We fit instrument carriers to research farms and test grounds, one customer's site at a time. The next sites need a four-wheel rough terrain robot platform that we can equip with each customer's sensors.

1. Ten platforms a year. Aim for a works cost of €8,000 each, with no tooling that needs a longer run to pay.
2. Carry 5 kg of instruments on a deck, over grass, ruts and stones. All four wheels must stay on the ground when any one crosses a 30 mm ridge.
3. Turn round on a path 2 m wide.
4. Reach 1.1 m/s on the level. Climb a 10 degree slope with the payload, and hold there with the power off.
5. Run for half an hour at 520 W from a 24 V battery on board.
6. Pass our trailer gate: at most 1,350 mm wide, 1,300 mm long and 600 mm high overall. Ground clearance at least 100 mm, and mass at most 65 kg without payload.
7. Use the wheels that the sites already stock: 13 x 6.50-6, 320 mm across and 170 mm wide. The rim has a 40 mm centre hole and four M8 holes on a 90 mm circle; its mounting face lies 30 mm inboard of the tyre's middle.
8. Work with our 433 MHz transmitters and our 24 V, 2 A chargers, which have a 5.5 x 2.1 mm plug.
9. One stop button must cut the drive and hold the wheels without help from software. An amber light must warn people nearby.
10. Fair-weather outdoor use, with dust and splashes from the wheels. Site staff service it with hand tools.
11. The maker is a small engineering workshop with machining, sheet work, welding, woodwork and 3D printing. It can call on outside foundries, moulders, forges, extruders, spring makers, platers and electronics assemblers.

---

**What the ground asks of each wheel**

1. **Loads.** I size the drive for the brief's limit, 65 kg plus 5 kg. That puts 70 × 9.81 / 4 = 172 N on each wheel.
   - A 10 degree slope takes 119 N. With 8% rolling resistance, 55 N, each wheel needs 174 / 4 × 0.16 = 7 N m.
   - My mass estimate for the machine itself is 59 kg.

**Turning without steering joints**

2. **Skid steering.** Steered wheels lose on width. A 320 x 170 tyre turned 30 degrees reaches 69 mm further out on each side. The machine would grow from 1,210 to about 1,348 mm, against a limit of 1,350, and need steering joints and actuators as well.
   - Driving the sides against each other needs neither, but the tyres scrub. With a 1,040 mm track, an 840 mm wheelbase and friction of 0.7, each wheel must push 0.7 × 172 × 420 / 520 = 97 N. That is 15.6 N m, or 17.8 with rolling resistance, and it sets the peak torque.

**Keeping four wheels down**

3. **Four sprung swing arms.** A rigid frame would rock on two wheels over a 30 mm ridge. Arms of 400 mm, sloping 19 degrees, rise 5 degrees and droop 2. That gives 33 mm up and 13 mm down at the wheel.
   - Arms of 200 mm would have to swing about 9 degrees for the same ridge, and each would need its own bracket. The long arms pivot only 84 mm apart, so one milled bracket on each side carries two.
4. **Spring and damper.** A bought oil damper with 32 mm stroke has rubber buffers at both ends. Its ball eyes take up welding error.
   - The spring is 4 mm stainless wire at 8.9 N/mm, 66 mm free and 53 mm fitted. It gives 116 N at rest and 116 + 8.9 × 22 = 312 N at full bump.
   - A notched collar sets the ride height.
5. **Arm and pivot.** The arm is 50 x 40 x 2 tube in 6061, welded to milled ends. A skid turn pushes each tyre sideways with 0.7 × 172 = 120 N at the ground, 378 mm along from the pivot and 290 mm below it. With the wheel load and drive force 140 mm outboard, the pivot sees √((120 × 0.29 + 172 × 0.14)² + (120 × 0.378 − 97 × 0.14)²) = 67 N m.
   - The two bronze bushes have their centres 25 mm apart, so each carries 2.7 kN. On a 16 mm pin and 15 mm of length that is 11 MPa. Their flanges take the side thrust.

**Driving a wheel that moves**

6. **Gearmotor on the axle.** A motor in the body would need a chain, two sprockets and a tensioner in every arm. A coaxial unit avoids them, at the price of 1.75 kg more unsprung mass per corner. At 282 mm long it leaves 50 mm between opposed tips.
   - A 100 W motor at 4,000 rpm with a 53:1 gearbox turns the wheel at 75 rpm, or 1.26 m/s.
   - At 75% efficiency, 0.24 × 53 × 0.75 = 9.5 N m rated and 19 N m peak. These cover the slope's 7 N m and, by only 7%, the turn's 17.8; the gearbox is rated at 30.
7. **Own wheel bearings.** The gearbox must not carry the wheel. A C45 shaft runs in two 6004 bearings 80 mm apart, and the gearbox shaft only keys into its head.
   - At the hub's keyseat the turn bends the shaft with 172 × 0.062 + 120 × 0.16 = 30 N m. On about 640 mm³ that is 47 MPa.
   - A seal closes the housing toward the wheel. Three tie rods and two acetal rings steady the overhanging motor.

**A frame that resists prising**

8. **Welded 6061 tube.** The wheels stand 140 mm outboard of the arms, so each bracket prises at its rail with 2 × 172 × 0.14 = 48 N m. The side rails are therefore 40 x 40 x 4; the end and cross members need only 2 mm walls.
   - I estimate about 50 MPa in the rail's lower wall at rest and twice that on the buffers, still to be tested. Welding softens 6061 to a yield of about 115 MPa, so fatigue there and at the bolt holes must be worked out before release.
9. **Low body.** The batteries lie flat, 77 mm high. Upright, at 167 mm and with the same room for leads above them, they would lift the beacon to 610 mm, past the limit. A folded 2 mm cover puts the deck at 445 mm and the beacons' tops at 520.
   - Instruments screw to twelve M5 blind rivet nuts in the deck, so no site has to drill above the leads. Their closed ends keep out water and dust. Two rows near the front and one near the rear miss the leads that pass close under the deck's middle.

**Power, stopping and leads**

10. **Lead batteries.** Lithium would save several kilograms, but the mass limit doesn't need it and the cost aim counts against it. Two 12 V, 22 Ah blocks hold 528 Wh on a slow discharge, but give only about 290 in half an hour; the duty takes 260. Blocks of 18 Ah have the same case, but would give only 238.
11. **Stop.** The normally closed button feeds the contactor coil, the brakes and the drivers' gate supplies. Pressing it cuts the drive twice over and closes the brakes. A 0.4 N m brake holds 0.4 × 53 = 21 N m at the wheel.
12. **Leads.** Three motors are fed through grommets in the floor, with slack loops for arm travel. The rear left leads leave by the flank and are tied to their arm 220 mm from the axle, clear of the tyre. The aerial hangs outside the metal cover.
   - A tall payload would mask a single beacon, so two stand at opposite corners of the deck. The first one's lead runs along the rear edge and past the stop box into the second one's base. The cores are spliced there, so one coupler serves both.

**Making ten a year**

- Tube is sawn; cover, floor and switch panel are laser-cut. Brackets, forks and arm ends are milled, and round parts turned. No part needs a die or mould, which serves the cost aim.
- The frame's fixing holes are drilled after welding, and arm seats bored after welding, so distortion doesn't misalign them.
- Board hoods are printed in nylon powder. Boards are etched and assembled.
- Wheels, gearmotors, dampers, bearings, seals, batteries, switchgear, stop and beacons are bought.

**Assembly**

1. Weld and drill the frame; screw on forks and dowelled brackets through access holes in the rails.
2. Fit the switch panel. Equip the floor with boards, combs and switchgear, then rivet it under the frame.
3. Build each arm: bushes, shaft and bearings, seal, hub, gearmotor, rods and rings.
4. Hang the arms, then fit struts and wheels.
5. Clamp the batteries, plug in the leads, and fit boots and hoods.
6. Set the rivet nuts in the cover and screw on stop and beacons. Join its two couplers and fix it with six screws. For service it lifts off the same way.

**Check against the brief**

- Ten a year: met, with no dies or moulds. €8,000: not costed; lead batteries, stock tube and bought drives serve it, but parts and work must still be priced.
- 5 kg payload: springs set for it; to be tested. Twelve rivet nuts in the deck hold the instruments. 30 mm ridge: met at a crawl, with 33 mm of travel; wheel contact at speed is to be tested.
- 2 m path: met for room; the tyres' corners sweep about 1.68 m. Turning torque isn't shown: 17.8 N m of 19 rests on a guessed friction. It is to be tested on rough ground, and the drivers' current limit raised if it falls short.
- 1.1 m/s: met, 1.26. Slope of 10 degrees: met by calculation, 7 N m of 9.5; holding, 21 N m against 5.
- Half an hour at 520 W: not shown; new batteries just reach it by calculation. It draws 22 A, and lead batteries give much less than 22 Ah at that rate: about 55%, or 12.1 Ah, against 11 needed. Each block must be bought by its half-hour rating, at least 260 W, and the run tested. Blocks that have lost more than a tenth of their capacity no longer last the half hour, and a bare 260 W leaves no reserve at all, so a higher rating must be found.
- Size: met, about 1,210 x 1,160 x 520 mm of 1,350 x 1,300 x 600. Clearance: met, 120 mm under the drive flanges against 100. Mass: not shown; I estimate 59 kg without splash guards, which leaves them 6 of the 65. They must be drawn to that, and the machine weighed with them.
- Stock wheels: met, with a 39.8 mm pilot for the 40 mm hole, four M8 studs on 90 mm and the face 30 mm inboard. Charger plug: met, with a 5.5 x 2.1 mm socket. Radio link: the receiver is for 433 MHz, but the transmitters' coding must be asked of the buyer; range to be tested.
- Stop: met by circuit; stopping distance to be tested. Amber light: met, with two beacons at opposite corners, so that a tall payload can't mask both.
- Dust and splashes: not met. The flanks are open and the motors have no guards. Splash guards must cover flanks and motors, clear of the moving arms and the leads that leave on the left, with isolator key and charge socket still in reach and a sheltered vent high under the deck for the batteries' charging gas. Leads thinner than 4 mm would sit loosely in the hoods' foam, so shrunk sleeves thicken them there. Board temperature in the closed hoods also needs a test, as does that of the motors under their guards.
- Hand tools: met for cover, wheels, struts and batteries; the riveted floor must be drilled off, but the boards and switchgear on it can be changed with the floor in place.
- The first beacon's lead lies along the deck's rear edge and beside the stop box, so instruments must be placed clear of it. The second beacon takes some of the deck's room, and leaves 310 mm of its width free between the two.

**Open points**

- The model that follows has no splash guards yet.
- They hold up its release, as does the fatigue of the frame's welds and bolt holes, which must still be worked out.

design.py (build123d, millimetres) builds the pieces and their assembly, and ends with product, the parts list, where each made piece names the folder of its shop programs. Its other words: bodies: what moves as one, the first standing still; joins: how the copies of a body hold; joints: a tree, each at 0 in the pose drawn; stops: copies that meet at the end of a range; loops: pins that close a linkage; couples: gears, screws, belts and cables; rolls: how it runs on the floor; springs: their two ends; cables: drawn only; order: each copy with the way it comes from, and how far; show: about six seconds of the product at work; along: threaded on before the wire is fixed; carries: the load of its use; yearly: how many are made in a year; spec: the ratings, loads, sizes and flows of such a product; drives: what moves each axis; tools: tool points with their payload. Part 1 of 3:

FILE: design.py
"""Four-wheel rough terrain robot platform: four sprung swing arms, a gearmotor in each, skid steering."""
from math import acos, atan2, cos, degrees, hypot, radians, sin, sqrt, tan

from build123d import *


# ---- Stance
WHEEL_X, AXLE_Y = 520, 420                       # half the track, half the wheelbase
TYRE_D, TYRE_W = 320, 170
AXLE_Z = TYRE_D / 2
ARM_X, ARM_L, ARM_SLOPE = 380, 400, 19           # the arm's middle plane, pivot to axle, degrees below level
ARM_BUMP, ARM_DROOP = 5, 2                       # degrees: the damper's 32 mm stroke, a third of it sag
PIVOT_Y = AXLE_Y - ARM_L * cos(radians(ARM_SLOPE))
PIVOT_Z = AXLE_Z + ARM_L * sin(radians(ARM_SLOPE))

# ---- Cover
COVER_W, COVER_Y, DECK_Y, DECK_Z, LIP_Z = 740, 450, 255, 445, 342
NOSE_SLOPE, SHEET, BEND_R, CORNER_R = 18, 2, 3, 3
LIP_SCREW_X = (-270, 0, 270)

# ---- Frame
FRAME_Z, RAIL, RAIL_WALL, RAIL_X, TUBE_R = 334, 40, 4, 342, 2   # the lower wall carries the brackets and forks
FRAME_TOP, RAIL_IN, RAIL_OUT = FRAME_Z + RAIL, RAIL_X - RAIL / 2, RAIL_X + RAIL / 2
END, END_WALL = 30, 2                            # end members behind the lips
RIVET_NUT_D, RIVET_NUT_L, RIVET_NUT_FLANGE = 6, 10, 0.8   # M4
RAIL_Y = COVER_Y - SHEET - RIVET_NUT_FLANGE - END
LIP_SCREW_Z = FRAME_TOP - END / 2
CROSS_Y, CROSS_W, CROSS_WALL = 97, 20, 2         # cross members either side of the batteries
POST_Y, POST, POST_WALL, PAD = 104, 25, 2, 3
POST_H = DECK_Z - SHEET - PAD - FRAME_TOP
BOLT_X, ACCESS_D = 337, 15                       # the row of screws inside a rail, and the holes for their key
BRACKET_BOLT_Y, FORK_BOLT_Y = (-54, -18, 18, 54), (380, 406)
DOWEL_D, DOWEL_L, DOWEL_Y, DOWEL_SLIP = 6, 16, (-36, 36), 0.02   # they aim a pivot bracket along its rail
FLOOR_T, FLOOR_X, FLOOR_Y, FLOOR_WING_Y, FLOOR_LIP = 1.5, 340, 362, 348, 15
FLOOR_NOTCH_X, FLOOR_NOTCH_Y = 318, 72
FLOOR_RIVET_X, FLOOR_RIVET_Y, CROSS_RIVET_X = 332, (-330, -130, 130, 330), (-240, -80, 80, 240)
RIVET_D, RIVET_HOLE, VENT_D = 4, 4.2, 4
CLEAR = {3: 3.4, 4: 4.5, 5: 5.5, 6: 6.6, 8: 9}   # clearance holes
CORE = {3: 2.5, 4: 3.3, 5: 4.2, 6: 5, 8: 6.8}            # tapping drills
RUBBER_GRIP, RUBBER_STRETCH = 0.3, 1             # interference of rubber plugs and seals; of boots and buffers, which are stretched on

# ---- Pivot bracket, fork and arm
ARM_W, ARM_H, ARM_WALL = 40, 50, 2
BUSH_D, BUSH_L, BUSH_FLANGE_D, BUSH_FLANGE = 20, 15, 30, 1.9
PIN_D, PIN_HEAD_D, PIN_HEAD, PIN_FLATS = 16, 22, 5, 19
PIN_SPIGOT_D, PIN_SPIGOT_L, PIN_RELIEF_D, PIN_RELIEF_L, PIN_THREAD, PIN_END_L = 12, 7.5, 7.7, 3, 10, 24
BRACKET_GAP, CHEEK, BRACKET_L, BRACKET_H, WEB, BRACKET_R = 44, 8, 130, 65, 13, 12
PIN_L = BRACKET_GAP + CHEEK + 0.3
FORK_W, FORK_GAP, FORK_L, FORK_H, FORK_R = 50, 26, 50, 58, 12
EYE_NECK, HUB_NECK, SPIGOT_L, SPIGOT_PLAY, SPIGOT_LEAD = 38, 58, 10, 0.5, 1
HOLLOW_D, HOLLOW_L = 30, 28                      # lightens eye and knuckle
TUBE_L = ARM_L - EYE_NECK - HUB_NECK
HUB_R, LUG_R, LUG_FLANK, BLEND_R, CLEVIS_DEPTH = 38, 11, -75, 7, 12.5

# ---- Spring strut: a bought oil damper with ball eyes, and a spring coiled to suit; s is measured from the lower eye
STRUT_Y, STRUT_Z, STRUT_L, STRUT_LEAN = 405, 294, 130, 39
EYE_D, EYE_W, EYE_GAP, EYE_REACH = 21, 8, 12, 14
BALL_D, BALL_HUB_D, BALL_PLAY = 16, 12, 0.06     # each eye tilts 10 degrees on its ball
SEAT_S, SEAT_D, SEAT_T, GUIDE_D, GUIDE_H = 17, 44, 3, 34, 3
SPRING_D, SPRING_WIRE, SPRING_COILS, SPRING_L = 43, 4, 4.25, 53
SPRING_FREE = 66                                 # 8.9 N/mm: as fitted it carries the laden robot
BODY_D, BODY_THREAD, BODY_THREAD_L = 20, 24, 32
COLLAR_H, COLLAR_NOTCHES, COLLAR_NOTCH = 7, 6, 5
SET_SCREW_D, SET_SCREW_L = 3, 10
ROD_D, ROD_THREAD_L, PISTON_D, PISTON_H = 8, 9, 16, 5
GLAND_THREAD, GLAND_L, GLAND_FLANGE = 18, 8, 3
BUFFER_D, BUFFER_H, REBOUND_D, REBOUND_H = 18, 4, 14, 4
SLEEVE_BORE, SLEEVE_D, SLEEVE_L = 8.2, 16, ARM_X - EYE_GAP / 2 - RAIL_OUT
FOOT_Y = STRUT_Y + STRUT_L * sin(radians(STRUT_LEAN))
FOOT_Z = STRUT_Z - STRUT_L * cos(radians(STRUT_LEAN))
LUG = Vector(AXLE_Y - FOOT_Y, FOOT_Z - AXLE_Z).rotate(Axis.Z, -ARM_SLOPE)   # the lower eye on the knuckle


def strut_at(swing):
    """Length and lean of a strut when its arm has risen by that angle."""
    foot = Vector(PIVOT_Y, PIVOT_Z) + Vector(FOOT_Y - PIVOT_Y, FOOT_Z - PIVOT_Z).rotate(Axis.Z, swing)
    return hypot(foot.X - STRUT_Y, STRUT_Z - foot.Y), degrees(atan2(foot.X - STRUT_Y, STRUT_Z - foot.Y))


BUMP, DROOP = round(STRUT_L - strut_at(ARM_BUMP)[0], 1), round(strut_at(-ARM_DROOP)[0] - STRUT_L, 1)
SPRING_S = SEAT_S + SEAT_T
FOOT_TOP = SPRING_S + GUIDE_H
MOUTH_S = FOOT_TOP + BUFFER_H + BUMP + GLAND_FLANGE
BODY_L = STRUT_L - MOUTH_S
BODY_BORE_L = GLAND_L + REBOUND_H + DROOP + BUMP + PISTON_H + 6
ROD_L = MOUTH_S + GLAND_L + DROOP + REBOUND_H - FOOT_TOP

# ---- Wheel drive; stations are distances from the robot's middle plane
GEAR_X, GEAR_D, GEAR_COLLAR, GEAR_L = 307, 52, 16, 115
MOTOR_D, MOTOR_L, BRAKE_D, BRAKE_L, ENCODER_D, ENCODER_L = 50, 64, 40, 68, 26, 19
RATIO, ROTOR_SHAFT_D, SOCKET_X = 53, 8, 125
GEAR_SHAFT_D, GEAR_SHAFT_L, GEAR_PILOT_D, GEAR_PCD = 12, 30, 32, 40   # 52 mm gearbox face: key 4, four M5
GEAR_KEY, GEAR_KEY_L, GEAR_KEY_X = 4, 18, 317    # DIN 6885
MOTOR_X = GEAR_X - GEAR_COLLAR - GEAR_L
BRAKE_X = MOTOR_X - MOTOR_L
FLANGE_D, PLATE_T, FLANGE_T, REGISTER_D, REGISTER_H, TIE_PCD = 80, 6, 8, 50, 2, 66
RING_T, RING_X, TIE_L, TIE_X = 8, 139, 228, 323
MOTOR_RING_BORE, END_RING_BORE = MOTOR_D + 0.3, BRAKE_D + 1
HOUSING_X, HOUSING_END, NECK_D, HOUSING_D, HOUSING_COLLAR, RECESS_L = GEAR_X + PLATE_T, 450, 56, 50, 10, 9   # beyond its flange
BEARING_BORE, BEARING_D, BEARING_W, BEARING_SHOULDER_D = 20, 42, 12, 37   # 6004-2RS
BEARING_X, BEARING_FLOAT = (350, 430), 0.2       # the outer rings slide in their seats, with this end float between their shoulders
SEAL_D, SEAL_W = 45, 7                           # shaft seal DIN 3760
SHAFT_X, SHAFT_END, SHAFT_HEAD_D, SHAFT_BORE_L, END_THREAD_L = 316, 494, 26, 25, 20
SPACER_D, SPACER_BORE, HUB_SPACER_X = 25, 20.5, BEARING_X[1] + BEARING_W
HUB_X, HUB_D, HUB_FLANGE_D, HUB_FLANGE_T = HOUSING_END + 4, 38, 108, 8
HUB_KEY, HUB_KEY_L, HUB_KEY_X = 6, 28, 458       # DIN 6885
RIM_X, RIM_WEB, RIM_PILOT_D, RIM_PILOT_H, RIM_PCD = 490, 3.5, 40, 5, 90   # rim face: four M8
HUB_END = RIM_X + RIM_PILOT_H
WASHER_D, WASHER_T, LOCK_WASHER_T = 32, 4, 2.5
BEAD_D, RIM_W, RIM_FLANGE_D, RIM_T = 152.4, 132, 176, 1.5   # 6 inch rim
KNOB, KNOB_BAR, KNOB_H, KNOBS, KNOB_ROWS = 24, 11, 5, 24, (13, 34, 55, 76)   # rows: along the tread from its middle
CROWN_R, SHOULDER_R, CARCASS = TYRE_D / 2 - KNOB_H, 24, 5
DIMPLE, SEAM_W, SEAM_H = 6, 1.2, 3               # a hollow in each knob, and the mould's seam round the crown
WALL_RIB_R, WALL_RIB_Z, WALL_RIB = 106, 83, 4     # a rib round each sidewall

# ---- On the deck
STOP_AT, STOP_W, STOP_BASE_H, STOP_LID_H, STOP_SCREW = (-276, 150), 78, 19, 22, 50
MUSHROOM_D, MUSHROOM_H, STOP_STROKE, STOP_LAND = 50, 25, 4, (42, 7, 45)   # land: foot, height, angle of its flanks
BEACONS_AT, BEACON_D, BEACON_BASE_H, LENS_D, LENS_H, BEACON_PCD = [(238, 115), (-238, -115)], 166, 14, 134, 61, 120
DECK_NUT_D, DECK_NUT_L, DECK_NUT_FLANGE = 7, 18, 1   # M5, for instruments
DECK_NUTS = [(x, y) for y in (-220, -140, 200) for x in (-120, -40, 40, 120)]   # clear of the leads above and below the deck

# ---- Inside the body, all
BATTERY = (181, 167, 77)                         # 12 V 22 Ah, laid flat
BAR_L, BAR_W, BAR_T, BAR_SCREW_X = 396, 25, 4, 187
FOAM_L, FOAM_H = 340, 20                         # hose on the bar's screws and foam on the cross members take up the batteries' tolerance
FOAM_T = CROSS_Y - CROSS_W / 2 - BATTERY[1] / 2  # squeezed from 5
DRIVER_HOOD, CONTROLLER_HOOD, HOOD_X = (160, 96), (162, 108), 266
HOOD_H, HOOD_WALL, HOOD_R, HOOD_BOSS_D, HOOD_SCREW_IN, CLINCH_D = 64, 2, 6, 10, 6.5, 5.4
COMB_L, COMB_H, COMB_T, COMB_SQUEEZE = 92, 54, 8, 1   # foam that shuts a hood's notch round the leads
COMB_HOLES, COMB_PITCH, COMB_HOLE_D, COMB_HOLE_Z, COMB_SLIT = 7, 12, 4, 46, 0.6
BOARD_T, STANDOFF_H, STANDOFF_D = 1.6, 8, 4.2
BOARD_Z = FRAME_Z - FLOOR_T + STANDOFF_H
DRIVER, DRIVER_HOLES = (128, 78), (118, 68)
DRIVER_PLUGS = {"supply": (0, -30), "signal": (38, -32), "motor A": (-28, 33), "motor B": (28, 33)}
CONTROLLER, CONTROLLER_HOLES, CONTROLLER_AT = (130, 90), (120, 80), (0, -215)
CONTROLLER_PLUGS = {"front left": (-22, -38), "front right": (22, -38), "rear left": (-58, -18), "rear right": (58, -18),
                    "left driver": (-58, 12), "right driver": (58, 12), "receiver": (-44, -38),
                    "beacon": (-42, 38), "stop": (-24, 38), "contactor": (-6, 38), "supply": (40, 38)}
RECEIVER, RECEIVER_AT = (46, 28, 14), (-270, -300)
COUPLER_L, STOP_COUPLER, BEACON_COUPLER = 50, (20, 14), (14, 14)   # where the cover's two leads part when it is lifted off
STOP_COUPLER_AT, BEACON_COUPLER_AT = (-200, -132), (-200, -172)
TERMINAL_D, TERMINAL_H, TERMINAL_STUD = 12, 4, (6, 10)
BOOT_D, BOOT_H, BOOT_WALL, SPOUT, SPOUT_L, SPOUT_Z = 15, 14, 1.5, (11, 6), 18, 7.5   # rubber boots over the terminals
CONTACTOR_AT, FUSE_AT, BUS_AT, GEAR_FOOT, GEAR_SCREW = (120, 235), (150, 170), (-120, 170), 4, 76
LOGIC_FUSE_AT, CHARGE_FUSE_AT = (120, 290), (250, 132)
PANEL_Y, PANEL_W, PANEL_BOTTOM, PANEL_TOP = 195, 110, 4, 90   # heights from the rail's underside
ISOLATOR_AT, ISOLATOR_D, ISOLATOR_L, ISOLATOR_PITCH, ISOLATOR_SCREW, JACK_AT = (-16, 64), 24, 30, 20, 52, (38, 64)
GROMMETS, GROMMET_HOLE = [(-125, -335), (-65, -335), (125, 335)], 24   # a motor's plug passes the hole
POWER_LEAD, SIGNAL_LEAD, POWER_AT, SIGNAL_AT = 3.5, 4, [(-2.5, -2), (2.5, -2)], (0, 3)   # a motor's leads in their grommet

UP = (Align.CENTER, Align.CENTER, Align.MIN)
DOWN = (Align.CENTER, Align.CENTER, Align.MAX)
CORNERS = {"front left": (-1, -1), "front right": (1, -1), "rear left": (-1, 1), "rear right": (1, 1)}


# ======== Sketches that several pieces use
def half_section(*corners):
    """Half the section of a round piece from its corners (radius, z); a third number is a chamfer."""
    points = []
    for before, corner, after in zip(corners[-1:] + corners, corners, corners[1:] + corners[:1]):
        here = Vector(corner[:2])
        points += [here + (Vector(other[:2]) - here).normalized() * corner[2] for other in (before, after)] if corner[2:] else [here]
    return Plane.XZ * Face(Wire.make_polygon(points))


def tube_section(width, height, wall):
    with BuildSketch() as section:
        RectangleRounded(width, height, TUBE_R)
        Rectangle(width - 2 * wall, height - 2 * wall, mode=Mode.SUBTRACT)
    return section.sketch


def folded_section(middle_line, thickness):
    """The section of a bent sheet, from the corners of its middle line."""
    with BuildSketch() as section:
        with BuildLine():
            FilletPolyline(*middle_line, radius=BEND_R + thickness / 2)
        trace(line_width=thickness)
    return section.sketch


def grid(pitches, at=(0, 0)):
    return [(at[0] + x * pitches[0] / 2, at[1] + y * pitches[1] / 2) for x in (-1, 1) for y in (-1, 1)]


def circle(diameter, count, start=0, at=(0, 0)):
    return [(at[0] + diameter / 2 * cos(a), at[1] + diameter / 2 * sin(a)) for a in (radians(start + 360 * k / count) for k in range(count))]


def pair(at, pitch):
    return [(at[0] - pitch / 2, at[1]), (at[0] + pitch / 2, at[1])]


def hood_screws(size, at=(0, 0)):
    return grid([side - 2 * HOOD_SCREW_IN for side in size], at)


# ======== Hole patterns
TIE_HOLES, PLATE_HOLES, GEAR_HOLES = circle(TIE_PCD, 3, 60), circle(TIE_PCD, 3), circle(GEAR_PCD, 4, 45)
HOUSING_HOLES, RIM_HOLES = circle(TIE_PCD, 6), circle(RIM_PCD, 4, 45)
RAIL_BOLT_Y = [*BRACKET_BOLT_Y, *FORK_BOLT_Y, *(-y for y in FORK_BOLT_Y)]
RAIL_RIVETS = [(s * FLOOR_RIVET_X, y) for s in (-1, 1) for y in FLOOR_RIVET_Y]
CROSS_RIVETS = [(x, s * CROSS_Y) for s in (-1, 1) for x in CROSS_RIVET_X]
STANDOFFS = [*grid(DRIVER_HOLES[::-1], (-HOOD_X, 0)), *grid(DRIVER_HOLES[::-1], (HOOD_X, 0)), *grid(CONTROLLER_HOLES, CONTROLLER_AT)]
HOOD_HOLES = [*hood_screws(DRIVER_HOOD[::-1], (-HOOD_X, 0)), *hood_screws(DRIVER_HOOD[::-1], (HOOD_X, 0)), *hood_screws(CONTROLLER_HOOD, CONTROLLER_AT)]
COMB_X = [(k - COMB_HOLES // 2) * COMB_PITCH for k in range(COMB_HOLES)]
BAR_HOLES = pair((0, 0), 2 * BAR_SCREW_X)
PANEL_RIVETS = grid((80, 20), (0, 22))
SWITCHGEAR_HOLES = [hole for at in (CONTACTOR_AT, FUSE_AT, BUS_AT, LOGIC_FUSE_AT, CHARGE_FUSE_AT) for hole in pair(at, GEAR_SCREW)]
DECK_HOLES = [*pair(STOP_AT, STOP_SCREW), *[hole for at in BEACONS_AT for hole in circle(BEACON_PCD, 3, 90, at)]]

# ======== Middle lines of the bent sheets
_lip_y, _deck_z = COVER_Y - SHEET / 2, DECK_Z - SHEET / 2
_nose_z = _deck_z - (_lip_y - DECK_Y) * tan(radians(NOSE_SLOPE))
COVER_LINE = [(-_lip_y, LIP_Z), (-_lip_y, _nose_z), (-DECK_Y, _deck_z), (DECK_Y, _deck_z), (_lip_y, _nose_z), (_lip_y, LIP_Z)]
FLOOR_LINE = [(-FLOOR_Y, FLOOR_LIP), (-FLOOR_Y, FLOOR_T / 2), (FLOOR_Y, FLOOR_T / 2), (FLOOR_Y, FLOOR_LIP)]


# ======== Body
def make_cover():
    with BuildPart() as cover:
        extrude(Plane.YZ * folded_section(COVER_LINE, SHEET), COVER_W / 2, both=True)
        fillet(cover.edges().filter_by(Axis.Y).group_by(Axis.Z)[0], CORNER_R)
        with BuildSketch(Plane.XZ):
            with Locations(*[(x, LIP_SCREW_Z) for x in LIP_SCREW_X]):
                Circle(CLEAR[5] / 2)                  # wide: the holes lie across four bends
        extrude(amount=COVER_Y, both=True, mode=Mode.SUBTRACT)
        with Locations(*[(x, y, DECK_Z) for x, y in DECK_HOLES]):
            Hole(CLEAR[4] / 2, SHEET)
        with Locations(*[(x, y, DECK_Z) for x, y in DECK_NUTS]):
            Hole(DECK_NUT_D / 2, SHEET)
    return cover.part


def make_side_rail():
    """The right rail, along y; the left one is the same, turned round."""
    with BuildPart() as rail:
        extrude(Plane.XZ * tube_section(RAIL, RAIL, RAIL_WALL), RAIL_Y, both=True)
        with Locations(*[(BOLT_X - RAIL_X, y, 0) for y in RAIL_BOLT_Y]):
            Cylinder(ACCESS_D / 2, RAIL, align=UP, mode=Mode.SUBTRACT)
            Cylinder(CLEAR[8] / 2, RAIL, align=DOWN, mode=Mode.SUBTRACT)
        with Locations(*[(BOLT_X - RAIL_X, y, 0) for y in DOWEL_Y]):
            Cylinder((DOWEL_D + DOWEL_SLIP) / 2, RAIL, align=DOWN, mode=Mode.SUBTRACT)
        with Locations(*[(FLOOR_RIVET_X - RAIL_X, y, 0) for y in FLOOR_RIVET_Y]):
            Cylinder(RIVET_HOLE / 2, RAIL, align=DOWN, mode=Mode.SUBTRACT)
        with Locations(*[Plane.YZ * Pos(PANEL_Y + y, z - RAIL / 2) for y, z in PANEL_RIVETS]):   # unused in the left rail
            Cylinder(RIVET_HOLE / 2, RAIL, align=DOWN, mode=Mode.SUBTRACT)
    return rail.part


def make_end_member():
    with BuildPart() as member:
        extrude(Plane.YZ * tube_section(END, END, END_WALL), RAIL_OUT, both=True)
        with BuildSketch(Plane.XZ):
            with Locations(*[(x, 0) for x in LIP_SCREW_X]):
                Circle(RIVET_NUT_D / 2)
        extrude(amount=END, mode=Mode.SUBTRACT)
    return member.part


def make_cross_member():
    with BuildPart() as member:
        extrude(Plane.YZ * tube_section(CROSS_W, RAIL, CROSS_WALL), RAIL_IN, both=True)
        with Locations(*[(x, 0, 0) for x in CROSS_RIVET_X]):
            Cylinder(RIVET_HOLE / 2, RAIL, align=DOWN, mode=Mode.SUBTRACT)
        with Locations(Plane.XZ):
            Cylinder(VENT_D / 2, CROSS_W, align=UP, mode=Mode.SUBTRACT)   # vent for welding
    return member.part


def make_deck_post():
    with BuildPart() as post:
        extrude(tube_section(POST, POST, POST_WALL), POST_H)
    return post.part


def make_floor():
    with BuildPart() as floor:
        extrude(Plane.YZ * folded_section(FLOOR_LINE, FLOOR_T), FLOOR_NOTCH_X, both=True)
        with BuildSketch():                           # wings that lap under the rails, between bracket and fork
            with GridLocations(FLOOR_X + FLOOR_NOTCH_X, FLOOR_WING_Y + FLOOR_NOTCH_Y, 2, 2):
                Rectangle(FLOOR_X - FLOOR_NOTCH_X, FLOOR_WING_Y - FLOOR_NOTCH_Y)
        extrude(amount=FLOOR_T)
        with BuildSketch():
            for holes, d in ((RAIL_RIVETS + CROSS_RIVETS, RIVET_HOLE), (HOOD_HOLES, CLINCH_D), (STANDOFFS, STANDOFF_D), (GROMMETS, GROMMET_HOLE),
                             (BAR_HOLES + SWITCHGEAR_HOLES, CLEAR[5])):
                with Locations(*holes):
                    Circle(d / 2)
        extrude(amount=FLOOR_T, mode=Mode.SUBTRACT)
    return floor.part


def make_pivot_bracket():
    """Origin: on its top face, in the arms' middle plane; +x is outboard."""
    outer, pin_z = BRACKET_GAP / 2 + CHEEK, PIVOT_Z - FRAME_Z
    with BuildPart() as bracket:
        Box(2 * outer, BRACKET_L, BRACKET_H, align=DOWN)
        fillet(bracket.edges().filter_by(Axis.X).group_by(Axis.Z)[0], BRACKET_R)
        Box(ARM_X - RAIL_IN, BRACKET_L, WEB, align=(Align.MAX, Align.CENTER, Align.MAX))
        with Locations((0, 0, -CHEEK)):
            Box(BRACKET_GAP, BRACKET_L, BRACKET_H, align=DOWN, mode=Mode.SUBTRACT)
        for d, way in ((PIN_D, 1), (PIN_SPIGOT_D, -1)):   # both cheeks carry the pin, whose shoulder is drawn against the inner one
            with BuildSketch(Plane.YZ):
                with Locations(*pair((0, pin_z), 2 * PIVOT_Y)):
                    Circle(d / 2)
            extrude(amount=way * outer, mode=Mode.SUBTRACT)
        with Locations(*[(BOLT_X - ARM_X, y, 0) for y in BRACKET_BOLT_Y]):
            Hole(8 / 2, WEB)                          # M8
        with Locations(*[(BOLT_X - ARM_X, y, 0) for y in DOWEL_Y]):
            Hole(DOWEL_D / 2, WEB)                    # H7
    return bracket.part


FORK_Y = sum(FORK_BOLT_Y) / 2


def make_fork():
    """Origin: the middle of its top face; the strut's bolt lies toward -y."""
    with BuildPart() as fork:
        Box(FORK_W, FORK_L, FORK_H, align=DOWN)
        fillet(fork.edges().filter_by(Axis.X).group_by(Axis.Z)[0], FORK_R)
        with Locations((0, 0, -WEB)):
            Box(FORK_GAP, FORK_L, FORK_H, align=DOWN, mode=Mode.SUBTRACT)
        with Locations(Plane.YZ * Pos(FORK_Y - STRUT_Y, STRUT_Z - FRAME_Z)):
            Hole(SLEEVE_BORE / 2)
        with Locations(*[(0, FORK_Y - y, 0) for y in FORK_BOLT_Y]):
            Hole(8 / 2, WEB)                          # M8
    return fork.part


# ======== Swing arm; x runs from the axle to the pivot, y up
SPIGOT_W, SPIGOT_H = ARM_W - 2 * ARM_WALL - SPIGOT_PLAY, ARM_H - 2 * ARM_WALL - SPIGOT_PLAY


def make_arm_tube():
    with BuildPart() as tube:
        extrude(Plane.YZ * tube_section(ARM_H, ARM_W, ARM_WALL), TUBE_L)
        with Locations(Plane.XZ * Pos(2 * SPIGOT_L, 0)):
            Cylinder(VENT_D / 2, ARM_H, align=UP, mode=Mode.SUBTRACT)   # vent for welding, and drain
    return tube.part


def make_pivot_eye():
    with BuildPart() as eye:
        with BuildSketch():
            Circle(ARM_H / 2)
            Rectangle(EYE_NECK, ARM_H, align=(Align.MAX, Align.CENTER))
        extrude(amount=ARM_W / 2, both=True)
        with Locations((-EYE_NECK, 0, 0)):
            Box(SPIGOT_L, SPIGOT_H, SPIGOT_W, align=(Align.MAX, Align.CENTER, Align.CENTER))
        chamfer(eye.faces().sort_by(Axis.X)[0].edges(), SPIGOT_LEAD)
        with Locations(Plane.YZ.offset(-EYE_NECK - SPIGOT_L)):
            Cylinder(HOLLOW_D / 2, HOLLOW_L, align=UP, mode=Mode.SUBTRACT)
        Hole(BUSH_D / 2)
        chamfer(eye.edges().filter_by(GeomType.CIRCLE).filter_by(lambda e: abs(e.radius - BUSH_D / 2) < 0.01), 0.5)
    return eye.part


def make_knuckle():
    flank = Vector(1, 0).rotate(Axis.Z, LUG_FLANK)    # leaves room for the spring seat at full bump
    top = LUG + flank.rotate(Axis.Z, 90) * LUG_R
    below = LUG.normalized().rotate(Axis.Z, degrees(acos((HUB_R - LUG_R) / LUG.length)))
    with BuildPart() as knuckle:
        with BuildSketch() as outline:
            Circle(HUB_R)
            Rectangle(HUB_NECK, ARM_H, align=(Align.MIN, Align.CENTER))
            Polygon(top, LUG, LUG + below * LUG_R, below * HUB_R, top + flank * LUG.Y, align=None)
            with Locations(LUG):
                Circle(LUG_R)
            fillet([v for v in outline.vertices() if abs(hypot(v.X, v.Y) - HUB_R) < 0.01 and (v.X > 0 and v.Y != 0 or v.Y > 1)], BLEND_R)
        extrude(amount=ARM_W / 2, both=True)
        with Locations((HUB_NECK, 0, 0)):
            Box(SPIGOT_L, SPIGOT_H, SPIGOT_W, align=(Align.MIN, Align.CENTER, Align.CENTER))
        chamfer(knuckle.faces().sort_by(Axis.X)[-1].edges(), SPIGOT_LEAD)
        with Locations(Plane.YZ.offset(HUB_NECK + SPIGOT_L)):
            Cylinder(HOLLOW_D / 2, HOLLOW_L, align=DOWN, mode=Mode.SUBTRACT)
        with Locations((LUG.X, LUG.Y - CLEVIS_DEPTH, 0)):
            Box(3 * LUG_R, 3 * LUG_R, EYE_GAP, align=(Align.CENTER, Align.MIN, Align.CENTER), mode=Mode.SUBTRACT)
        Hole(HOUSING_D / 2)
        chamfer(knuckle.edges().filter_by(GeomType.CIRCLE).filter_by(lambda e: abs(e.radius - HOUSING_D / 2) < 0.01), 0.5)
        with Locations(*HOUSING_HOLES):
            Hole(CLEAR[5] / 2)
        with Locations(LUG):
            Hole(SLEEVE_BORE / 2)
    return knuckle.part


def make_pivot_bush():
    bore, seat = PIN_D / 2, (BUSH_D + 0.04) / 2       # pressed in
    with BuildPart() as bush:
        revolve(half_section((bore, BUSH_FLANGE, 0.5), (BUSH_FLANGE_D / 2, BUSH_FLANGE), (BUSH_FLANGE_D / 2, 0), (seat, 0),
                             (seat, -BUSH_L, 0.5), (bore, -BUSH_L)), Axis.Z)
    return bush.part


def centre_hole(d, z):
    """The corners of a 60 degree centre in the end at z."""
    return (0, z + d / 2 / tan(radians(30))), (d / 2, z)


PIN_CENTRE = 4


def make_pivot_pin():
    """z = 0 is its shoulder; the head is at the top."""
    shank, spigot, thread, relief = (PIN_D - 0.06) / 2, (PIN_SPIGOT_D - 0.04) / 2, PIN_THREAD / 2, PIN_RELIEF_D / 2
    run_out = -PIN_SPIGOT_L - PIN_RELIEF_L
    with BuildPart() as pin:
        revolve(half_section(*centre_hole(PIN_CENTRE, -PIN_END_L), (thread, -PIN_END_L, 1), (thread, run_out), (relief, run_out),
                             (relief, -PIN_SPIGOT_L), (spigot, -PIN_SPIGOT_L, 0.5), (spigot, 0), (shank, 0, 0.3),
                             (shank, PIN_L), (PIN_HEAD_D / 2, PIN_L), (PIN_HEAD_D / 2, PIN_L + PIN_HEAD, 0.5), (0, PIN_L + PIN_HEAD)), Axis.Z)
        with Locations(*[(x, y, PIN_L) for x, y in pair((0, 0), PIN_FLATS + 4)]):
            Box(4, PIN_HEAD_D, PIN_HEAD, align=UP, mode=Mode.SUBTRACT)
    return pin.part


# ======== Spring strut; z runs from the lower eye to the upper one, the eyes' bores lie along x
def make_eye(neck):
    """A damper's eye with its spherical seat; neck is the way to the damper, 1 or -1 along z."""
    with BuildPart() as eye:
        with BuildSketch(Plane.YZ):
            Circle(EYE_D / 2)
            with Locations((0, neck * EYE_REACH / 2)):
                Rectangle(BALL_HUB_D, EYE_REACH)
        extrude(amount=EYE_W / 2, both=True)
        Sphere((BALL_D + BALL_PLAY) / 2, rotation=(0, 90, 0), mode=Mode.SUBTRACT)
    return eye.part


def make_eye_ball():
    """Along z; its bolt clamps it, and the eye turns and tilts on it."""
    with BuildPart() as ball:
        Sphere(BALL_D / 2)
        Cylinder(BALL_HUB_D / 2, EYE_GAP)
        Cylinder(BALL_D, EYE_GAP, mode=Mode.INTERSECT)
        Hole(SLEEVE_BORE / 2)
    return ball.part


def make_strut_body():
    """z = 0 is its mouth."""
    tube_end, eye = BODY_L - EYE_REACH, make_eye(-1)
    with BuildPart() as body:
        revolve(half_section((GLAND_THREAD / 2, 0), (BODY_THREAD / 2, 0, 0.7), (BODY_THREAD / 2, BODY_THREAD_L, 0.7), (BODY_D / 2, BODY_THREAD_L), (BODY_D / 2, tube_end, 2.5),
                             (0, tube_end), (0, BODY_BORE_L), (PISTON_D / 2, BODY_BORE_L), (PISTON_D / 2, GLAND_L), (GLAND_THREAD / 2, GLAND_L)), Axis.Z)
        with Locations((0, 0, BODY_L)):
            add(eye)
    return body.part


def make_strut_foot():
    eye = make_eye(1)
    with BuildPart() as foot:
        revolve(half_section((0, EYE_REACH), (BODY_D / 2, EYE_REACH), (BODY_D / 2 + 3, SEAT_S), (SEAT_D / 2, SEAT_S, 1), (SEAT_D / 2, SPRING_S),
                             (GUIDE_D / 2, SPRING_S), (GUIDE_D / 2, FOOT_TOP, 0.5), (0, FOOT_TOP)), Axis.Z)
        add(eye)
        with Locations((0, 0, FOOT_TOP)):
            Hole(ROD_D / 2, ROD_THREAD_L)             # M8 x 1
    return foot.part


def make_strut_rod():
    """z = 0 is the top of the foot."""
    with BuildPart() as rod:
        revolve(half_section((0, -ROD_THREAD_L), (ROD_D / 2, -ROD_THREAD_L, 0.5), (ROD_D / 2, ROD_L), ((PISTON_D - 0.08) / 2, ROD_L),
                             ((PISTON_D - 0.08) / 2, ROD_L + PISTON_H, 0.5), (0, ROD_L + PISTON_H)), Axis.Z)
    return rod.part


def make_strut_gland():
    """It guides the rod, and holds its seal and wiper"""
    bore = (ROD_D + 0.06) / 2
    with BuildPart() as gland:
        revolve(half_section((bore, -GLAND_FLANGE), (BODY_D / 2 + 1, -GLAND_FLANGE, 0.5), (BODY_D / 2 + 1, 0), (GLAND_THREAD / 2, 0),
                             (GLAND_THREAD / 2, GLAND_L, 0.5), (bore, GLAND_L)), Axis.Z)
    return gland.part


def make_preload_collar():
    """Notched for a hook spanner; it sets the ride height, and a set screw locks it."""
    with BuildPart() as collar:
        revolve(half_section((BODY_THREAD / 2, -GUIDE_H), (GUIDE_D / 2, -GUIDE_H, 0.5), (GUIDE_D / 2, 0), (SEAT_D / 2, 0),
                             (SEAT_D / 2, COLLAR_H, 0.5), (BODY_THREAD / 2, COLLAR_H)), Axis.Z)
        with Locations((0, 0, 2)), PolarLocations(SEAT_D / 2, COLLAR_NOTCHES, 180 / COLLAR_NOTCHES):
            Box(COLLAR_NOTCH, COLLAR_NOTCH, COLLAR_H, align=UP, mode=Mode.SUBTRACT)
        with Locations(Plane.YZ * Pos(0, COLLAR_H / 2)):
            Cylinder(SET_SCREW_D / 2, SEAT_D, align=UP, mode=Mode.SUBTRACT)   # M3
    return collar.part


def make_spring():
    with BuildPart() as spring:
        Cylinder(SPRING_D / 2, SPRING_L, align=UP)
        Hole(SPRING_D / 2 - SPRING_WIRE)
    return spring.part


def make_upper_sleeve():
    """Stands the strut's top eye off from its fork; the bolt clamps both."""
    with BuildPart() as sleeve:
        Cylinder(SLEEVE_D / 2, SLEEVE_L, align=UP)
        Hole(SLEEVE_BORE / 2)
    return sleeve.part


def make_fork_spacer():
    with BuildPart() as spacer:
        Cylinder(BALL_HUB_D / 2, FORK_GAP, align=UP)
        Hole(SLEEVE_BORE / 2)
    return spacer.part


# ======== Wheel drive; z runs outboard from each piece's inner face
def make_bearing_housing():
    length, shoulder = HOUSING_END - HOUSING_X, ARM_X - ARM_W / 2 - HOUSING_X
    inner, outer = (x - HOUSING_X for x in BEARING_X)
    spigot, seat = (HOUSING_D - 0.04) / 2, BEARING_D / 2   # H7: the load stands still on the outer rings, so they may slide
    with BuildPart() as housing:
        revolve(half_section((REGISTER_D / 2, 0, 0.5), (FLANGE_D / 2, 0, 0.3), (FLANGE_D / 2, FLANGE_T), (NECK_D / 2, FLANGE_T),
                             (NECK_D / 2, shoulder - HOUSING_COLLAR), (HUB_R, shoulder - HOUSING_COLLAR), (HUB_R, shoulder), (spigot, shoulder),
                             (spigot, length, 0.7), (SEAL_D / 2, length, 0.5), (SEAL_D / 2, length - SEAL_W), (seat, length - SEAL_W, 0.5),
                             (seat, outer - BEARING_FLOAT), (BEARING_SHOULDER_D / 2, outer - BEARING_FLOAT),
                             (BEARING_SHOULDER_D / 2, inner + BEARING_W), (seat, inner + BEARING_W), (seat, inner), (seat + 0.5, inner - 1),
                             (seat + 0.5, RECESS_L), (REGISTER_D / 2, RECESS_L)), Axis.Z)
        with Locations(*HOUSING_HOLES):
            Cylinder(5 / 2, shoulder, align=UP, mode=Mode.SUBTRACT)     # M5 in flange and collar, tapped in one stroke
    return housing.part


GEAR_KEYWAY_TO, GEAR_KEYWAY_L, HUB_KEYWAY_TO, HUB_KEYSEAT, GEAR_KEYSEAT = 7.8, 20, 12.8, 3.5, 2.5   # DIN 6885 depths
CHIP_HOLE_D, WAIST_D, SHAFT_HOLLOW_D, SHAFT_HOLLOW_L = 6, 19.6, 11.8, 110


def make_wheel_shaft():
    length, (inner, outer) = SHAFT_END - SHAFT_X, (x - SHAFT_X for x in BEARING_X)
    seat, free = (BEARING_BORE + 0.01) / 2, (BEARING_BORE - 0.03) / 2   # k5 under the bearings, a sliding fit for the hub
    with BuildPart() as shaft:
        revolve(half_section((0, SHAFT_HOLLOW_L), (SHAFT_HOLLOW_D / 2, SHAFT_HOLLOW_L), (SHAFT_HOLLOW_D / 2, SHAFT_BORE_L), (GEAR_SHAFT_D / 2, SHAFT_BORE_L),
                             (GEAR_SHAFT_D / 2, 0, 0.5), (SHAFT_HEAD_D / 2, 0, 0.5), (SHAFT_HEAD_D / 2, inner), (seat, inner), (seat, inner + BEARING_W + 1),
                             (WAIST_D / 2, inner + BEARING_W + 2), (WAIST_D / 2, outer - 2), (seat, outer - 1), (seat, outer + BEARING_W), (free, outer + BEARING_W + 1),
                             (free, length, 1), (0, length)), Axis.Z)
        Box(GEAR_KEYWAY_TO, GEAR_KEY, GEAR_KEYWAY_L, align=(Align.MIN, Align.CENTER, Align.MIN), mode=Mode.SUBTRACT)
        with Locations(Plane.YZ * Pos(0, GEAR_KEYWAY_L + 2)):
            Cylinder(CHIP_HOLE_D / 2, SHAFT_HEAD_D, align=UP, mode=Mode.SUBTRACT)   # the keyway runs out into it
        with BuildSketch(Plane.YZ.offset(BEARING_BORE / 2 - HUB_KEYSEAT)):
            with Locations((0, HUB_KEY_X - SHAFT_X + HUB_KEY_L / 2)):
                SlotOverall(HUB_KEY_L, HUB_KEY, rotation=90)
        extrude(amount=HUB_KEY, mode=Mode.SUBTRACT)
        with Locations((0, 0, length)):
            Hole(8 / 2, END_THREAD_L)                 # M8
            Hole(CORE[8] / 2, END_THREAD_L + 4)
    return shaft.part


def make_bearing_spacer():
    with BuildPart() as spacer:
        Cylinder(SPACER_D / 2, BEARING_X[1] - BEARING_X[0] - BEARING_W, align=UP)
        Hole(SPACER_BORE / 2)
    return spacer.part


HUB_SPACER_BORE = BEARING_BORE + 0.03                 # centred on the shaft, so that the seal's track runs true


def make_hub_spacer():
    """The shaft seal runs on it, and goes on over its chamfer."""
    with BuildPart() as spacer:
        Cylinder(SPACER_D / 2, HUB_X - HUB_SPACER_X, align=UP)
        chamfer(spacer.edges().sort_by(Axis.Z)[-1], 0.5)
        Hole(HUB_SPACER_BORE / 2)
    return spacer.part


def make_shaft_seal():
    """Bought; z = 0 is its open side, toward the bearing."""
    lip, case = (SPACER_D - RUBBER_GRIP) / 2, (SEAL_D + RUBBER_GRIP) / 2
    with BuildPart() as seal:
        revolve(half_section((case - 2, 0), (case, 0, 0.5), (case, SEAL_W), (lip + 1, SEAL_W), (lip + 1, 3.5), (lip, 2), (lip + 1, 1),
                             (lip + 3, 1), (lip + 3, SEAL_W - 2), (case - 2, SEAL_W - 2)), Axis.Z)
    return seal.part


def make_wheel_hub():
    face, length, pilot = RIM_X - HUB_X, HUB_END - HUB_X, (RIM_PILOT_D - 0.2) / 2
    with BuildPart() as hub:
        revolve(half_section((BEARING_BORE / 2, 0, 0.5), (HUB_D / 2, 0, 0.5), (HUB_D / 2, face - HUB_FLANGE_T), (HUB_FLANGE_D / 2, face - HUB_FLANGE_T, 0.5),
                             (HUB_FLANGE_D / 2, face, 0.5), (pilot, face), (pilot, length, 1), (BEARING_BORE / 2, length)), Axis.Z)
        Box(HUB_KEYWAY_TO, HUB_KEY, length, align=(Align.MIN, Align.CENTER, Align.MIN), mode=Mode.SUBTRACT)
        with Locations(*RIM_HOLES):
            Hole(CLEAR[8] / 2)                        # H7: the studs' serrations bite in it, and hold against the lock nuts
    return hub.part


def make_hub_washer():
    with BuildPart() as washer:
        Cylinder(WASHER_D / 2, WASHER_T, align=UP)
        chamfer(washer.edges().sort_by(Axis.Z)[-1], 0.5)
        Hole(CLEAR[8] / 2)
    return washer.part


PLATE_BORE, PILOT_DEPTH = 18, 3.5


def make_motor_plate():
    register, top = (REGISTER_D - 0.04) / 2, PLATE_T + REGISTER_H
    with BuildPart() as plate:
        revolve(half_section((GEAR_PILOT_D / 2, 0, 0.3), (FLANGE_D / 2, 0, 0.5), (FLANGE_D / 2, PLATE_T, 0.3), (register, PLATE_T),
                             (register, top, 0.5), (PLATE_BORE / 2, top), (PLATE_BORE / 2, PILOT_DEPTH), (GEAR_PILOT_D / 2, PILOT_DEPTH)), Axis.Z)
        with Locations(*HOUSING_HOLES, *GEAR_HOLES):
            Hole(CLEAR[5] / 2)
    return plate.part


def make_ring(bore):
    with BuildPart() as ring:
        Cylinder(FLANGE_D / 2, RING_T, align=UP)
        Hole(bore / 2)
        with Locations(*TIE_HOLES):
            Hole(CLEAR[5] / 2)
    return ring.part


def make_motor_ring():
    """Steadies the motor's can."""
    return make_ring(MOTOR_RING_BORE)


def make_end_ring():
    """Bears on the motor's rear face, round the brake."""
    return make_ring(END_RING_BORE)


def make_battery_bar():
    """Its two long screws clamp the batteries to the floor, whatever their height."""
    with BuildPart() as bar:
        Box(BAR_L, BAR_W, BAR_T, align=UP)
        with Locations(*BAR_HOLES):
            Hole(CLEAR[5] / 2)
    return bar.part


PANEL_CUTS = [("isolator", ISOLATOR_D + 1, [ISOLATOR_AT]), ("its screws", CLEAR[5], pair(ISOLATOR_AT, ISOLATOR_SCREW)),
              ("charge socket", 8.4, [JACK_AT]), ("rivets", RIVET_HOLE, PANEL_RIVETS)]


def make_switch_panel():
    """Riveted to the inside of the right rail; key and socket are reached through the open flank."""
    with BuildPart() as panel:
        with BuildSketch():
            with Locations((0, (PANEL_BOTTOM + PANEL_TOP) / 2)):
                RectangleRounded(PANEL_W, PANEL_TOP - PANEL_BOTTOM, CORNER_R)
            for _, d, holes in PANEL_CUTS:
                with Locations(*holes):
                    Circle(d / 2, mode=Mode.SUBTRACT)
        extrude(amount=SHEET)
    return panel.part


def make_hood(size, walls):
    """Shut but for its underside and a notch for a comb in each of the walls (-1 or 1 along y); it goes on over the plugged leads."""
    with BuildPart() as hood:
        with BuildSketch():
            RectangleRounded(*size, HOOD_R)
        extrude(amount=HOOD_H)
        chamfer(hood.edges().group_by(Axis.Z)[-1], 1.5)
        with BuildSketch():
            RectangleRounded(size[0] - 2 * HOOD_WALL, size[1] - 2 * HOOD_WALL, HOOD_R - HOOD_WALL)
        extrude(amount=HOOD_H - HOOD_WALL, mode=Mode.SUBTRACT)
        with Locations(*hood_screws(size)):
            Cylinder(HOOD_BOSS_D / 2, HOOD_H - HOOD_WALL, align=UP)
            Cylinder(CLEAR[4] / 2, HOOD_H, align=UP, mode=Mode.SUBTRACT)
        with Locations(*[(0, wall * size[1] / 2, 0) for wall in walls]):
            Box(COMB_L - COMB_SQUEEZE, COMB_T, COMB_H - COMB_SQUEEZE, align=UP, mode=Mode.SUBTRACT)
        chamfer([e for e in hood.edges().filter_by(Axis.Y).group_by(Axis.Z)[0] if abs(e.center().X) < COMB_L / 2], 2)   # lead-in
    return hood.part


def make_driver_hood():
    return make_hood(DRIVER_HOOD, [-1])


def make_controller_hood():
    return make_hood(CONTROLLER_HOOD, [-1, 1])


def make_lead_comb():
    """Lies flat, y up. Each lead is pressed down a slit into its hole, which grips it; the hood's notch squeezes the slits shut."""
    with BuildPart() as comb:
        with BuildSketch():
            Rectangle(COMB_L, COMB_H, align=(Align.CENTER, Align.MIN))
            with Locations(*[(x, COMB_HOLE_Z) for x in COMB_X]):
                Circle(COMB_HOLE_D / 2, mode=Mode.SUBTRACT)
                Rectangle(COMB_SLIT, COMB_H, align=(Align.CENTER, Align.MIN), mode=Mode.SUBTRACT)
        extrude(amount=COMB_T)
    return comb.part


def make_board(size, holes):
    with BuildPart() as board:
        Box(*size, BOARD_T, align=UP)
        with Locations(*grid(holes)):
            Hole(3.2 / 2)
    return board.part


def make_driver_board():
    return make_board(DRIVER, DRIVER_HOLES)


def make_controller_board():
    return make_board(CONTROLLER, CONTROLLER_HOLES)


# ======== Bought: wheel
SHOULDER = Vector(sqrt((CROWN_R - SHOULDER_R) ** 2 - (TYRE_W / 2 - SHOULDER_R) ** 2), TYRE_W / 2 - SHOULDER_R)   # its centre
CROWN_ANGLE = degrees(atan2(SHOULDER.Y, SHOULDER.X))


def tread_at(along):
    """Radius, height and the normal's angle on the carcass, at that distance from the middle of the tread."""
    on_crown = min(degrees(along / CROWN_R), CROWN_ANGLE)
    angle = on_crown + degrees((along - radians(on_crown) * CROWN_R) / SHOULDER_R)
    point = Vector(CROWN_R - SHOULDER_R, 0).rotate(Axis.Z, on_crown) + Vector(SHOULDER_R, 0).rotate(Axis.Z, angle)
    return point.X, point.Y, angle


def make_tread_pitch():
    """One pitch of the tyre: the carcass and its staggered, cross-shaped knobs."""
    bead, flange, pitch = BEAD_D / 2, RIM_FLANGE_D / 2 + 1, 360 / KNOBS
    with BuildPart() as sector:
        with BuildSketch(Plane.XZ):
            for wall, mode in ((0, Mode.ADD), (CARCASS, Mode.SUBTRACT)):
                with BuildLine():
                    CenterArc((0, 0), CROWN_R - wall, -CROWN_ANGLE, 2 * CROWN_ANGLE)
                    for s in (-1, 1):
                        heel = (flange + wall, s * (RIM_W / 2 - wall))
                        CenterArc((SHOULDER.X, s * SHOULDER.Y), SHOULDER_R - wall, s * CROWN_ANGLE, s * (90 - CROWN_ANGLE))
                        TangentArc((SHOULDER.X, s * (TYRE_W / 2 - wall)), heel, tangent=(-1, 0))
                        Polyline(heel, (bead, heel[1]), (bead, 0))
                make_face(mode=mode)
            with Locations((CROWN_R, 0)):
                Rectangle(2 * SEAM_H, SEAM_W)
            with GridLocations(0, 2 * WALL_RIB_Z, 1, 2), Locations((WALL_RIB_R, 0)):
                RegularPolygon(WALL_RIB, 6)
        revolve(axis=Axis.Z, revolution_arc=pitch)
        rows = [(s, *tread_at(along)) for s in (-1, 1) for along in KNOB_ROWS[::s]]
        with Locations(*[Rot(0, 0, turn) * Pos(r, 0, s * z) * Rot(0, 90 - s * angle, 0) * Pos(0, 0, 0.3)
                         for row, (s, r, z, angle) in enumerate(rows) for turn in ((0, pitch) if row % 2 else (pitch / 2,))]):
            Box(KNOB, KNOB_BAR, 2 * KNOB_H - 0.6)
            Box(KNOB_BAR, KNOB, 2 * KNOB_H - 0.6)
            with Locations((0, 0, KNOB_H)):
                Box(DIMPLE, DIMPLE, KNOB_H, mode=Mode.SUBTRACT)
        revolve(half_section((1, -TYRE_W), (TYRE_D, -TYRE_W), (TYRE_D, TYRE_W), (1, TYRE_W)), Axis.Z, pitch, mode=Mode.INTERSECT)
    return sector.part


def make_tyre():
    """The skin of one pitch, patterned round the axle."""
    cuts = [Vector(0, 1).rotate(Axis.Z, turn) for turn in (0, 360 / KNOBS)]
    skin = [face for face in make_tread_pitch().faces() if not any(all(abs(Vector(v).dot(cut)) < 1e-4 for v in face.vertices()) for cut in cuts)]
    with BuildPart() as tyre:
        add(Solid(Shell([face.rotate(Axis.Z, 360 / KNOBS * k) for k in range(KNOBS) for face in skin])), clean=False)
    return tyre.part


def make_rim():
    bead, half, web = BEAD_D / 2, RIM_W / 2, RIM_X - WHEEL_X
    lip = RIM_FLANGE_D / 2
    with BuildPart() as rim:
        revolve(half_section((bead, -half), (lip, -half), (lip, -half - 4), (lip - RIM_T, -half - 4), (lip - RIM_T, -half - RIM_T), (bead - RIM_T, -half - RIM_T, 1),
                             (bead - RIM_T, web, 8), (RIM_PILOT_D / 2, web), (RIM_PILOT_D / 2, web + RIM_WEB), (bead - RIM_T, web + RIM_WEB, 2),
                             (bead - RIM_T, half + RIM_T, 1), (lip - RIM_T, half + RIM_T), (lip - RIM_T, half + 4), (lip, half + 4), (lip, half), (bead, half)), Axis.Z)
        with Locations(*RIM_HOLES):
            Hole(CLEAR[8] / 2)
        with Locations(Pos(bead - 10, 0, 25) * Rot(0, -55, 0)):
            Cylinder(4, 22)                           # valve
    return rim.part


# ======== Bought: gearmotor
_ring_z, _motor_z, _brake_z = -GEAR_COLLAR, MOTOR_X - GEAR_X, BRAKE_X - GEAR_X
_encoder_z = _brake_z - BRAKE_L
PLUG, SOCKET_DEPTH = (12, 16), 6
SUN_D, SUN_L, SUN_Z, ROTOR_FLAT = 12, 16, 10, 3
MOTOR_THREAD, MOTOR_SPIGOT_L = 45, 8


def make_gearbox_flange():
    with BuildPart() as flange:
        revolve(half_section((GEAR_SHAFT_D / 2 + 0.02, 3), ((GEAR_PILOT_D - 0.04) / 2, 3, 0.3), ((GEAR_PILOT_D - 0.04) / 2, 0), (GEAR_D / 2, 0, 0.5), (GEAR_D / 2, _ring_z + 5),
                             (GEAR_D / 2 - 1.5, _ring_z + 5), (GEAR_D / 2 - 1.5, _ring_z), (GEAR_SHAFT_D / 2 + 0.02, _ring_z)), Axis.Z)
        with Locations(*GEAR_HOLES):
            Hole(5 / 2, 10)
    return flange.part


def make_gearbox_ring():
    with BuildPart() as ring:
        revolve(half_section((MOTOR_THREAD / 2, _ring_z), (GEAR_D / 2, _ring_z, 0.5), (GEAR_D / 2, _motor_z, 0.5), (MOTOR_THREAD / 2, _motor_z)), Axis.Z)
    return ring.part


def make_gearbox_output():
    """Output shaft with the three planet carriers, whose teeth aren't drawn."""
    stage = (GEAR_L - MOTOR_SPIGOT_L - 1) / 3
    with BuildPart() as output:
        with Locations((0, 0, GEAR_SHAFT_L)):
            Cylinder(GEAR_SHAFT_D / 2 - 0.01, GEAR_SHAFT_L + GEAR_COLLAR + 1, align=DOWN)
        chamfer(output.edges().sort_by(Axis.Z)[-1], 0.5)
        for k in range(3):
            with Locations((0, 0, _ring_z - 0.1 - k * stage)):
                Cylinder(21, 12, align=DOWN)
                with PolarLocations(14.2, 3):
                    Cylinder(8, stage, align=DOWN)
        with BuildSketch(Plane.YZ.offset(GEAR_SHAFT_D / 2 - GEAR_KEYSEAT)):
            with Locations((0, GEAR_KEY_X - GEAR_X + GEAR_KEY_L / 2)):
                SlotOverall(GEAR_KEY_L, GEAR_KEY, rotation=90)
        extrude(amount=GEAR_KEY, mode=Mode.SUBTRACT)
    return output.part

def make_motor_stator():
    bore = ROTOR_SHAFT_D / 2 + 0.02
    with BuildPart() as stator:
        revolve(half_section((bore, _motor_z + MOTOR_SPIGOT_L), (MOTOR_THREAD / 2, _motor_z + MOTOR_SPIGOT_L, 0.7), (MOTOR_THREAD / 2, _motor_z), (MOTOR_D / 2, _motor_z),
                             (MOTOR_D / 2, _brake_z, 0.5), (bore, _brake_z), (bore, _brake_z + 5),
                             (11, _brake_z + 5), (11, _brake_z + 22), (17, _brake_z + 22), (17, _motor_z - 5), (bore, _motor_z - 5)), Axis.Z)
        with Locations((0, MOTOR_D / 2, SOCKET_X - GEAR_X)):            # one keyed socket for motor, brake and encoder
            Box(PLUG[0], 2 * SOCKET_DEPTH, PLUG[1], mode=Mode.SUBTRACT)
    return stator.part


def make_motor_rotor():
    """Armature, commutator, brake disc and encoder disc on one shaft."""
    shaft, end = ROTOR_SHAFT_D / 2, _encoder_z - 9
    with BuildPart() as rotor:
        revolve(half_section((0, _motor_z + SUN_Z + SUN_L), (shaft, _motor_z + SUN_Z + SUN_L), (shaft, _motor_z - 5.1), (16.5, _motor_z - 5.1), (16.5, _brake_z + 23), (8, _brake_z + 23),
                             (8, _brake_z + 5.1), (shaft, _brake_z + 5.1), (shaft, _brake_z - 10), (16, _brake_z - 10), (16, _brake_z - 15), (shaft, _brake_z - 15),
                             (shaft, end + 2), (9, end + 2), (9, end), (0, end)), Axis.Z)
        with Locations((ROTOR_FLAT, 0, _motor_z + SUN_Z)):
            Box(shaft, ROTOR_SHAFT_D, SUN_L, align=(Align.MIN, Align.CENTER, Align.MIN), mode=Mode.SUBTRACT)
    return rotor.part


def make_gearbox_sun():
    """Its flatted bore is bonded to the motor's shaft."""
    with BuildPart() as sun:
        with BuildSketch() as bore:
            Circle(ROTOR_SHAFT_D / 2 + 0.02)
            with Locations((ROTOR_FLAT + 0.02, 0)):
                Rectangle(ROTOR_SHAFT_D, ROTOR_SHAFT_D, align=(Align.MIN, Align.CENTER), mode=Mode.SUBTRACT)
        Cylinder(SUN_D / 2, SUN_L, align=UP)
        extrude(bore.sketch, SUN_L, mode=Mode.SUBTRACT)
    return sun.part


def make_brake():
    bore = ROTOR_SHAFT_D / 2 + 0.5
    with BuildPart() as brake:
        revolve(half_section((17, _brake_z), (BRAKE_D / 2, _brake_z), (BRAKE_D / 2, _encoder_z, 1.5), (bore, _encoder_z), (bore, _brake_z - 15.5), (17, _brake_z - 15.5)), Axis.Z)
    return brake.part


def make_encoder():
    end = _encoder_z - ENCODER_L
    with BuildPart() as encoder:
        revolve(half_section((10.5, _encoder_z), (ENCODER_D / 2 + 2, _encoder_z), (ENCODER_D / 2 + 2, _encoder_z - 4), (ENCODER_D / 2, _encoder_z - 4), (ENCODER_D / 2, end + 3, 1),
                             (6, end + 3), (6, end, 0.5), (0, end), (0, end + 6), (10.5, end + 6)), Axis.Z)
    return encoder.part


PLUG_H = 34


def make_motor_plug():
    with BuildPart() as plug:
        Box(PLUG[0] + 0.06, PLUG[1] + 0.06, PLUG_H - 10, align=UP)   # tight in its socket
        with Locations((0, 0, PLUG_H - 10)):
            Cone(6, 5, 10, align=UP)
    return plug.part


# ======== Bought: stop button and beacon
def make_stop_base():
    with BuildPart() as base:
        with BuildSketch():
            RectangleRounded(STOP_W, STOP_W, 7)
        extrude(amount=STOP_BASE_H)
        with Locations((0, 0, 9)):
            Box(STOP_W - 16, STOP_W - 16, STOP_BASE_H, align=UP, mode=Mode.SUBTRACT)
        with BuildSketch(Plane.XZ.offset(STOP_W / 2)), Locations((0, STOP_BASE_H)):   # the raised land above the cable entry
            Trapezoid(*STOP_LAND, align=(Align.CENTER, Align.MIN))
        extrude(amount=-3)
        with Locations(Plane.XZ * Pos(-12, 13)):
            Cylinder(2.5, STOP_W, align=UP, mode=Mode.SUBTRACT)
        with Locations(*pair((0, 0), STOP_SCREW)):
            Hole(4 / 2, 9)
    return base.part


def make_stop_lid():
    with BuildPart() as lid:
        with BuildSketch():
            RectangleRounded(STOP_W, STOP_W, 7)
        extrude(amount=STOP_LID_H)
        fillet(lid.edges().group_by(Axis.Z)[-1], 4)
        Box(STOP_W - 16, STOP_W - 16, STOP_LID_H - 3, align=UP, mode=Mode.SUBTRACT)
        with BuildSketch(Plane.XZ.offset(STOP_W / 2)):
            Trapezoid(*STOP_LAND, align=(Align.CENTER, Align.MIN))
        extrude(amount=-3, mode=Mode.SUBTRACT)
        with Locations((0, 0, STOP_LID_H)):
            Cylinder(17, MUSHROOM_H - 10 - STOP_STROKE, align=UP)       # bezel
            Cylinder(15, STOP_LID_H, align=DOWN)                        # contact block
            Hole(22.1 / 2, 16)
            with GridLocations(STOP_W - 17, STOP_W - 17, 2, 2):         # the four lid screws, sunk
                Hole(3.6, 2.5)
                with Locations((0, 0, -2.5)):
                    Cylinder(3, 2, align=UP)
                with Locations((0, 0, -1.5)):
                    Box(5, 1, 2, align=UP, mode=Mode.SUBTRACT)
                    Box(1, 5, 2, align=UP, mode=Mode.SUBTRACT)
    return lid.part


def make_stop_button():
    """z = 0 is the top of the lid."""
    with BuildPart() as button:
        with Locations((0, 0, MUSHROOM_H)):
            Cylinder(MUSHROOM_D / 2, 10, align=DOWN)
            fillet(button.edges().sort_by(Axis.Z)[-1], 5)
            Cylinder(22 / 2, MUSHROOM_H + 8, align=DOWN)
        with Locations((0, 0, MUSHROOM_H - 10)):                        # skirt over the bezel
            Cylinder(19.5, 10, align=DOWN)
            Cylinder(17.5, 10, align=DOWN, mode=Mode.SUBTRACT)
            Cylinder(22 / 2, 10, align=DOWN)
    return button.part


def make_beacon_base():
    with BuildPart() as base:
        revolve(half_section((0, 0), (BEACON_D / 2, 0), (BEACON_D / 2, BEACON_BASE_H, 5), (20, BEACON_BASE_H), (20, BEACON_BASE_H + 36, 3), (0, BEACON_BASE_H + 36)), Axis.Z)
        with Locations(*circle(BEACON_PCD, 3, 90)):
            Hole(4 / 2, 11)
    return base.part


def make_beacon_lens():
    """A rim and three tiers, each a little narrower than the one below."""
    tier, r = (LENS_H - 7) / 3, LENS_D / 2
    steps = [corner for k in range(3) for corner in ((r - 2 * k - 2, 7 + k * tier), (r - 2 * k, 10 + k * tier), (r - 2 * k - 1, 5 + (k + 1) * tier))]
    with BuildPart() as lens:
        revolve(half_section((r - 10, 0), (r + 5, 0), (r + 5, 7, 2), *steps, (r - 9, LENS_H), (0, LENS_H), (0, LENS_H - 3), (r - 10, LENS_H - 3)), Axis.Z)
        with PolarLocations(r, 4, 15):                # bosses for the screws that hold it from below
            Cylinder(6, tier, align=UP)
    return lens.part


TERMINAL = (BATTERY[0] / 2 - 14, BATTERY[1] / 2 - 6, BATTERY[2] - 12)


def make_battery():
    with BuildPart() as battery:
        Box(*BATTERY, align=UP)
        chamfer(battery.edges().filter_by(Axis.Y), 4)
        with Locations(*[(s * TERMINAL[0], *TERMINAL[1:]) for s in (-1, 1)]):
            Box(30, 16, 26, mode=Mode.SUBTRACT)
            Box(TERMINAL_D, TERMINAL_D, 3, align=DOWN)
            with Locations((0, -7, 0)):
                Box(TERMINAL_D, 4, 3, align=DOWN)
    return battery.part
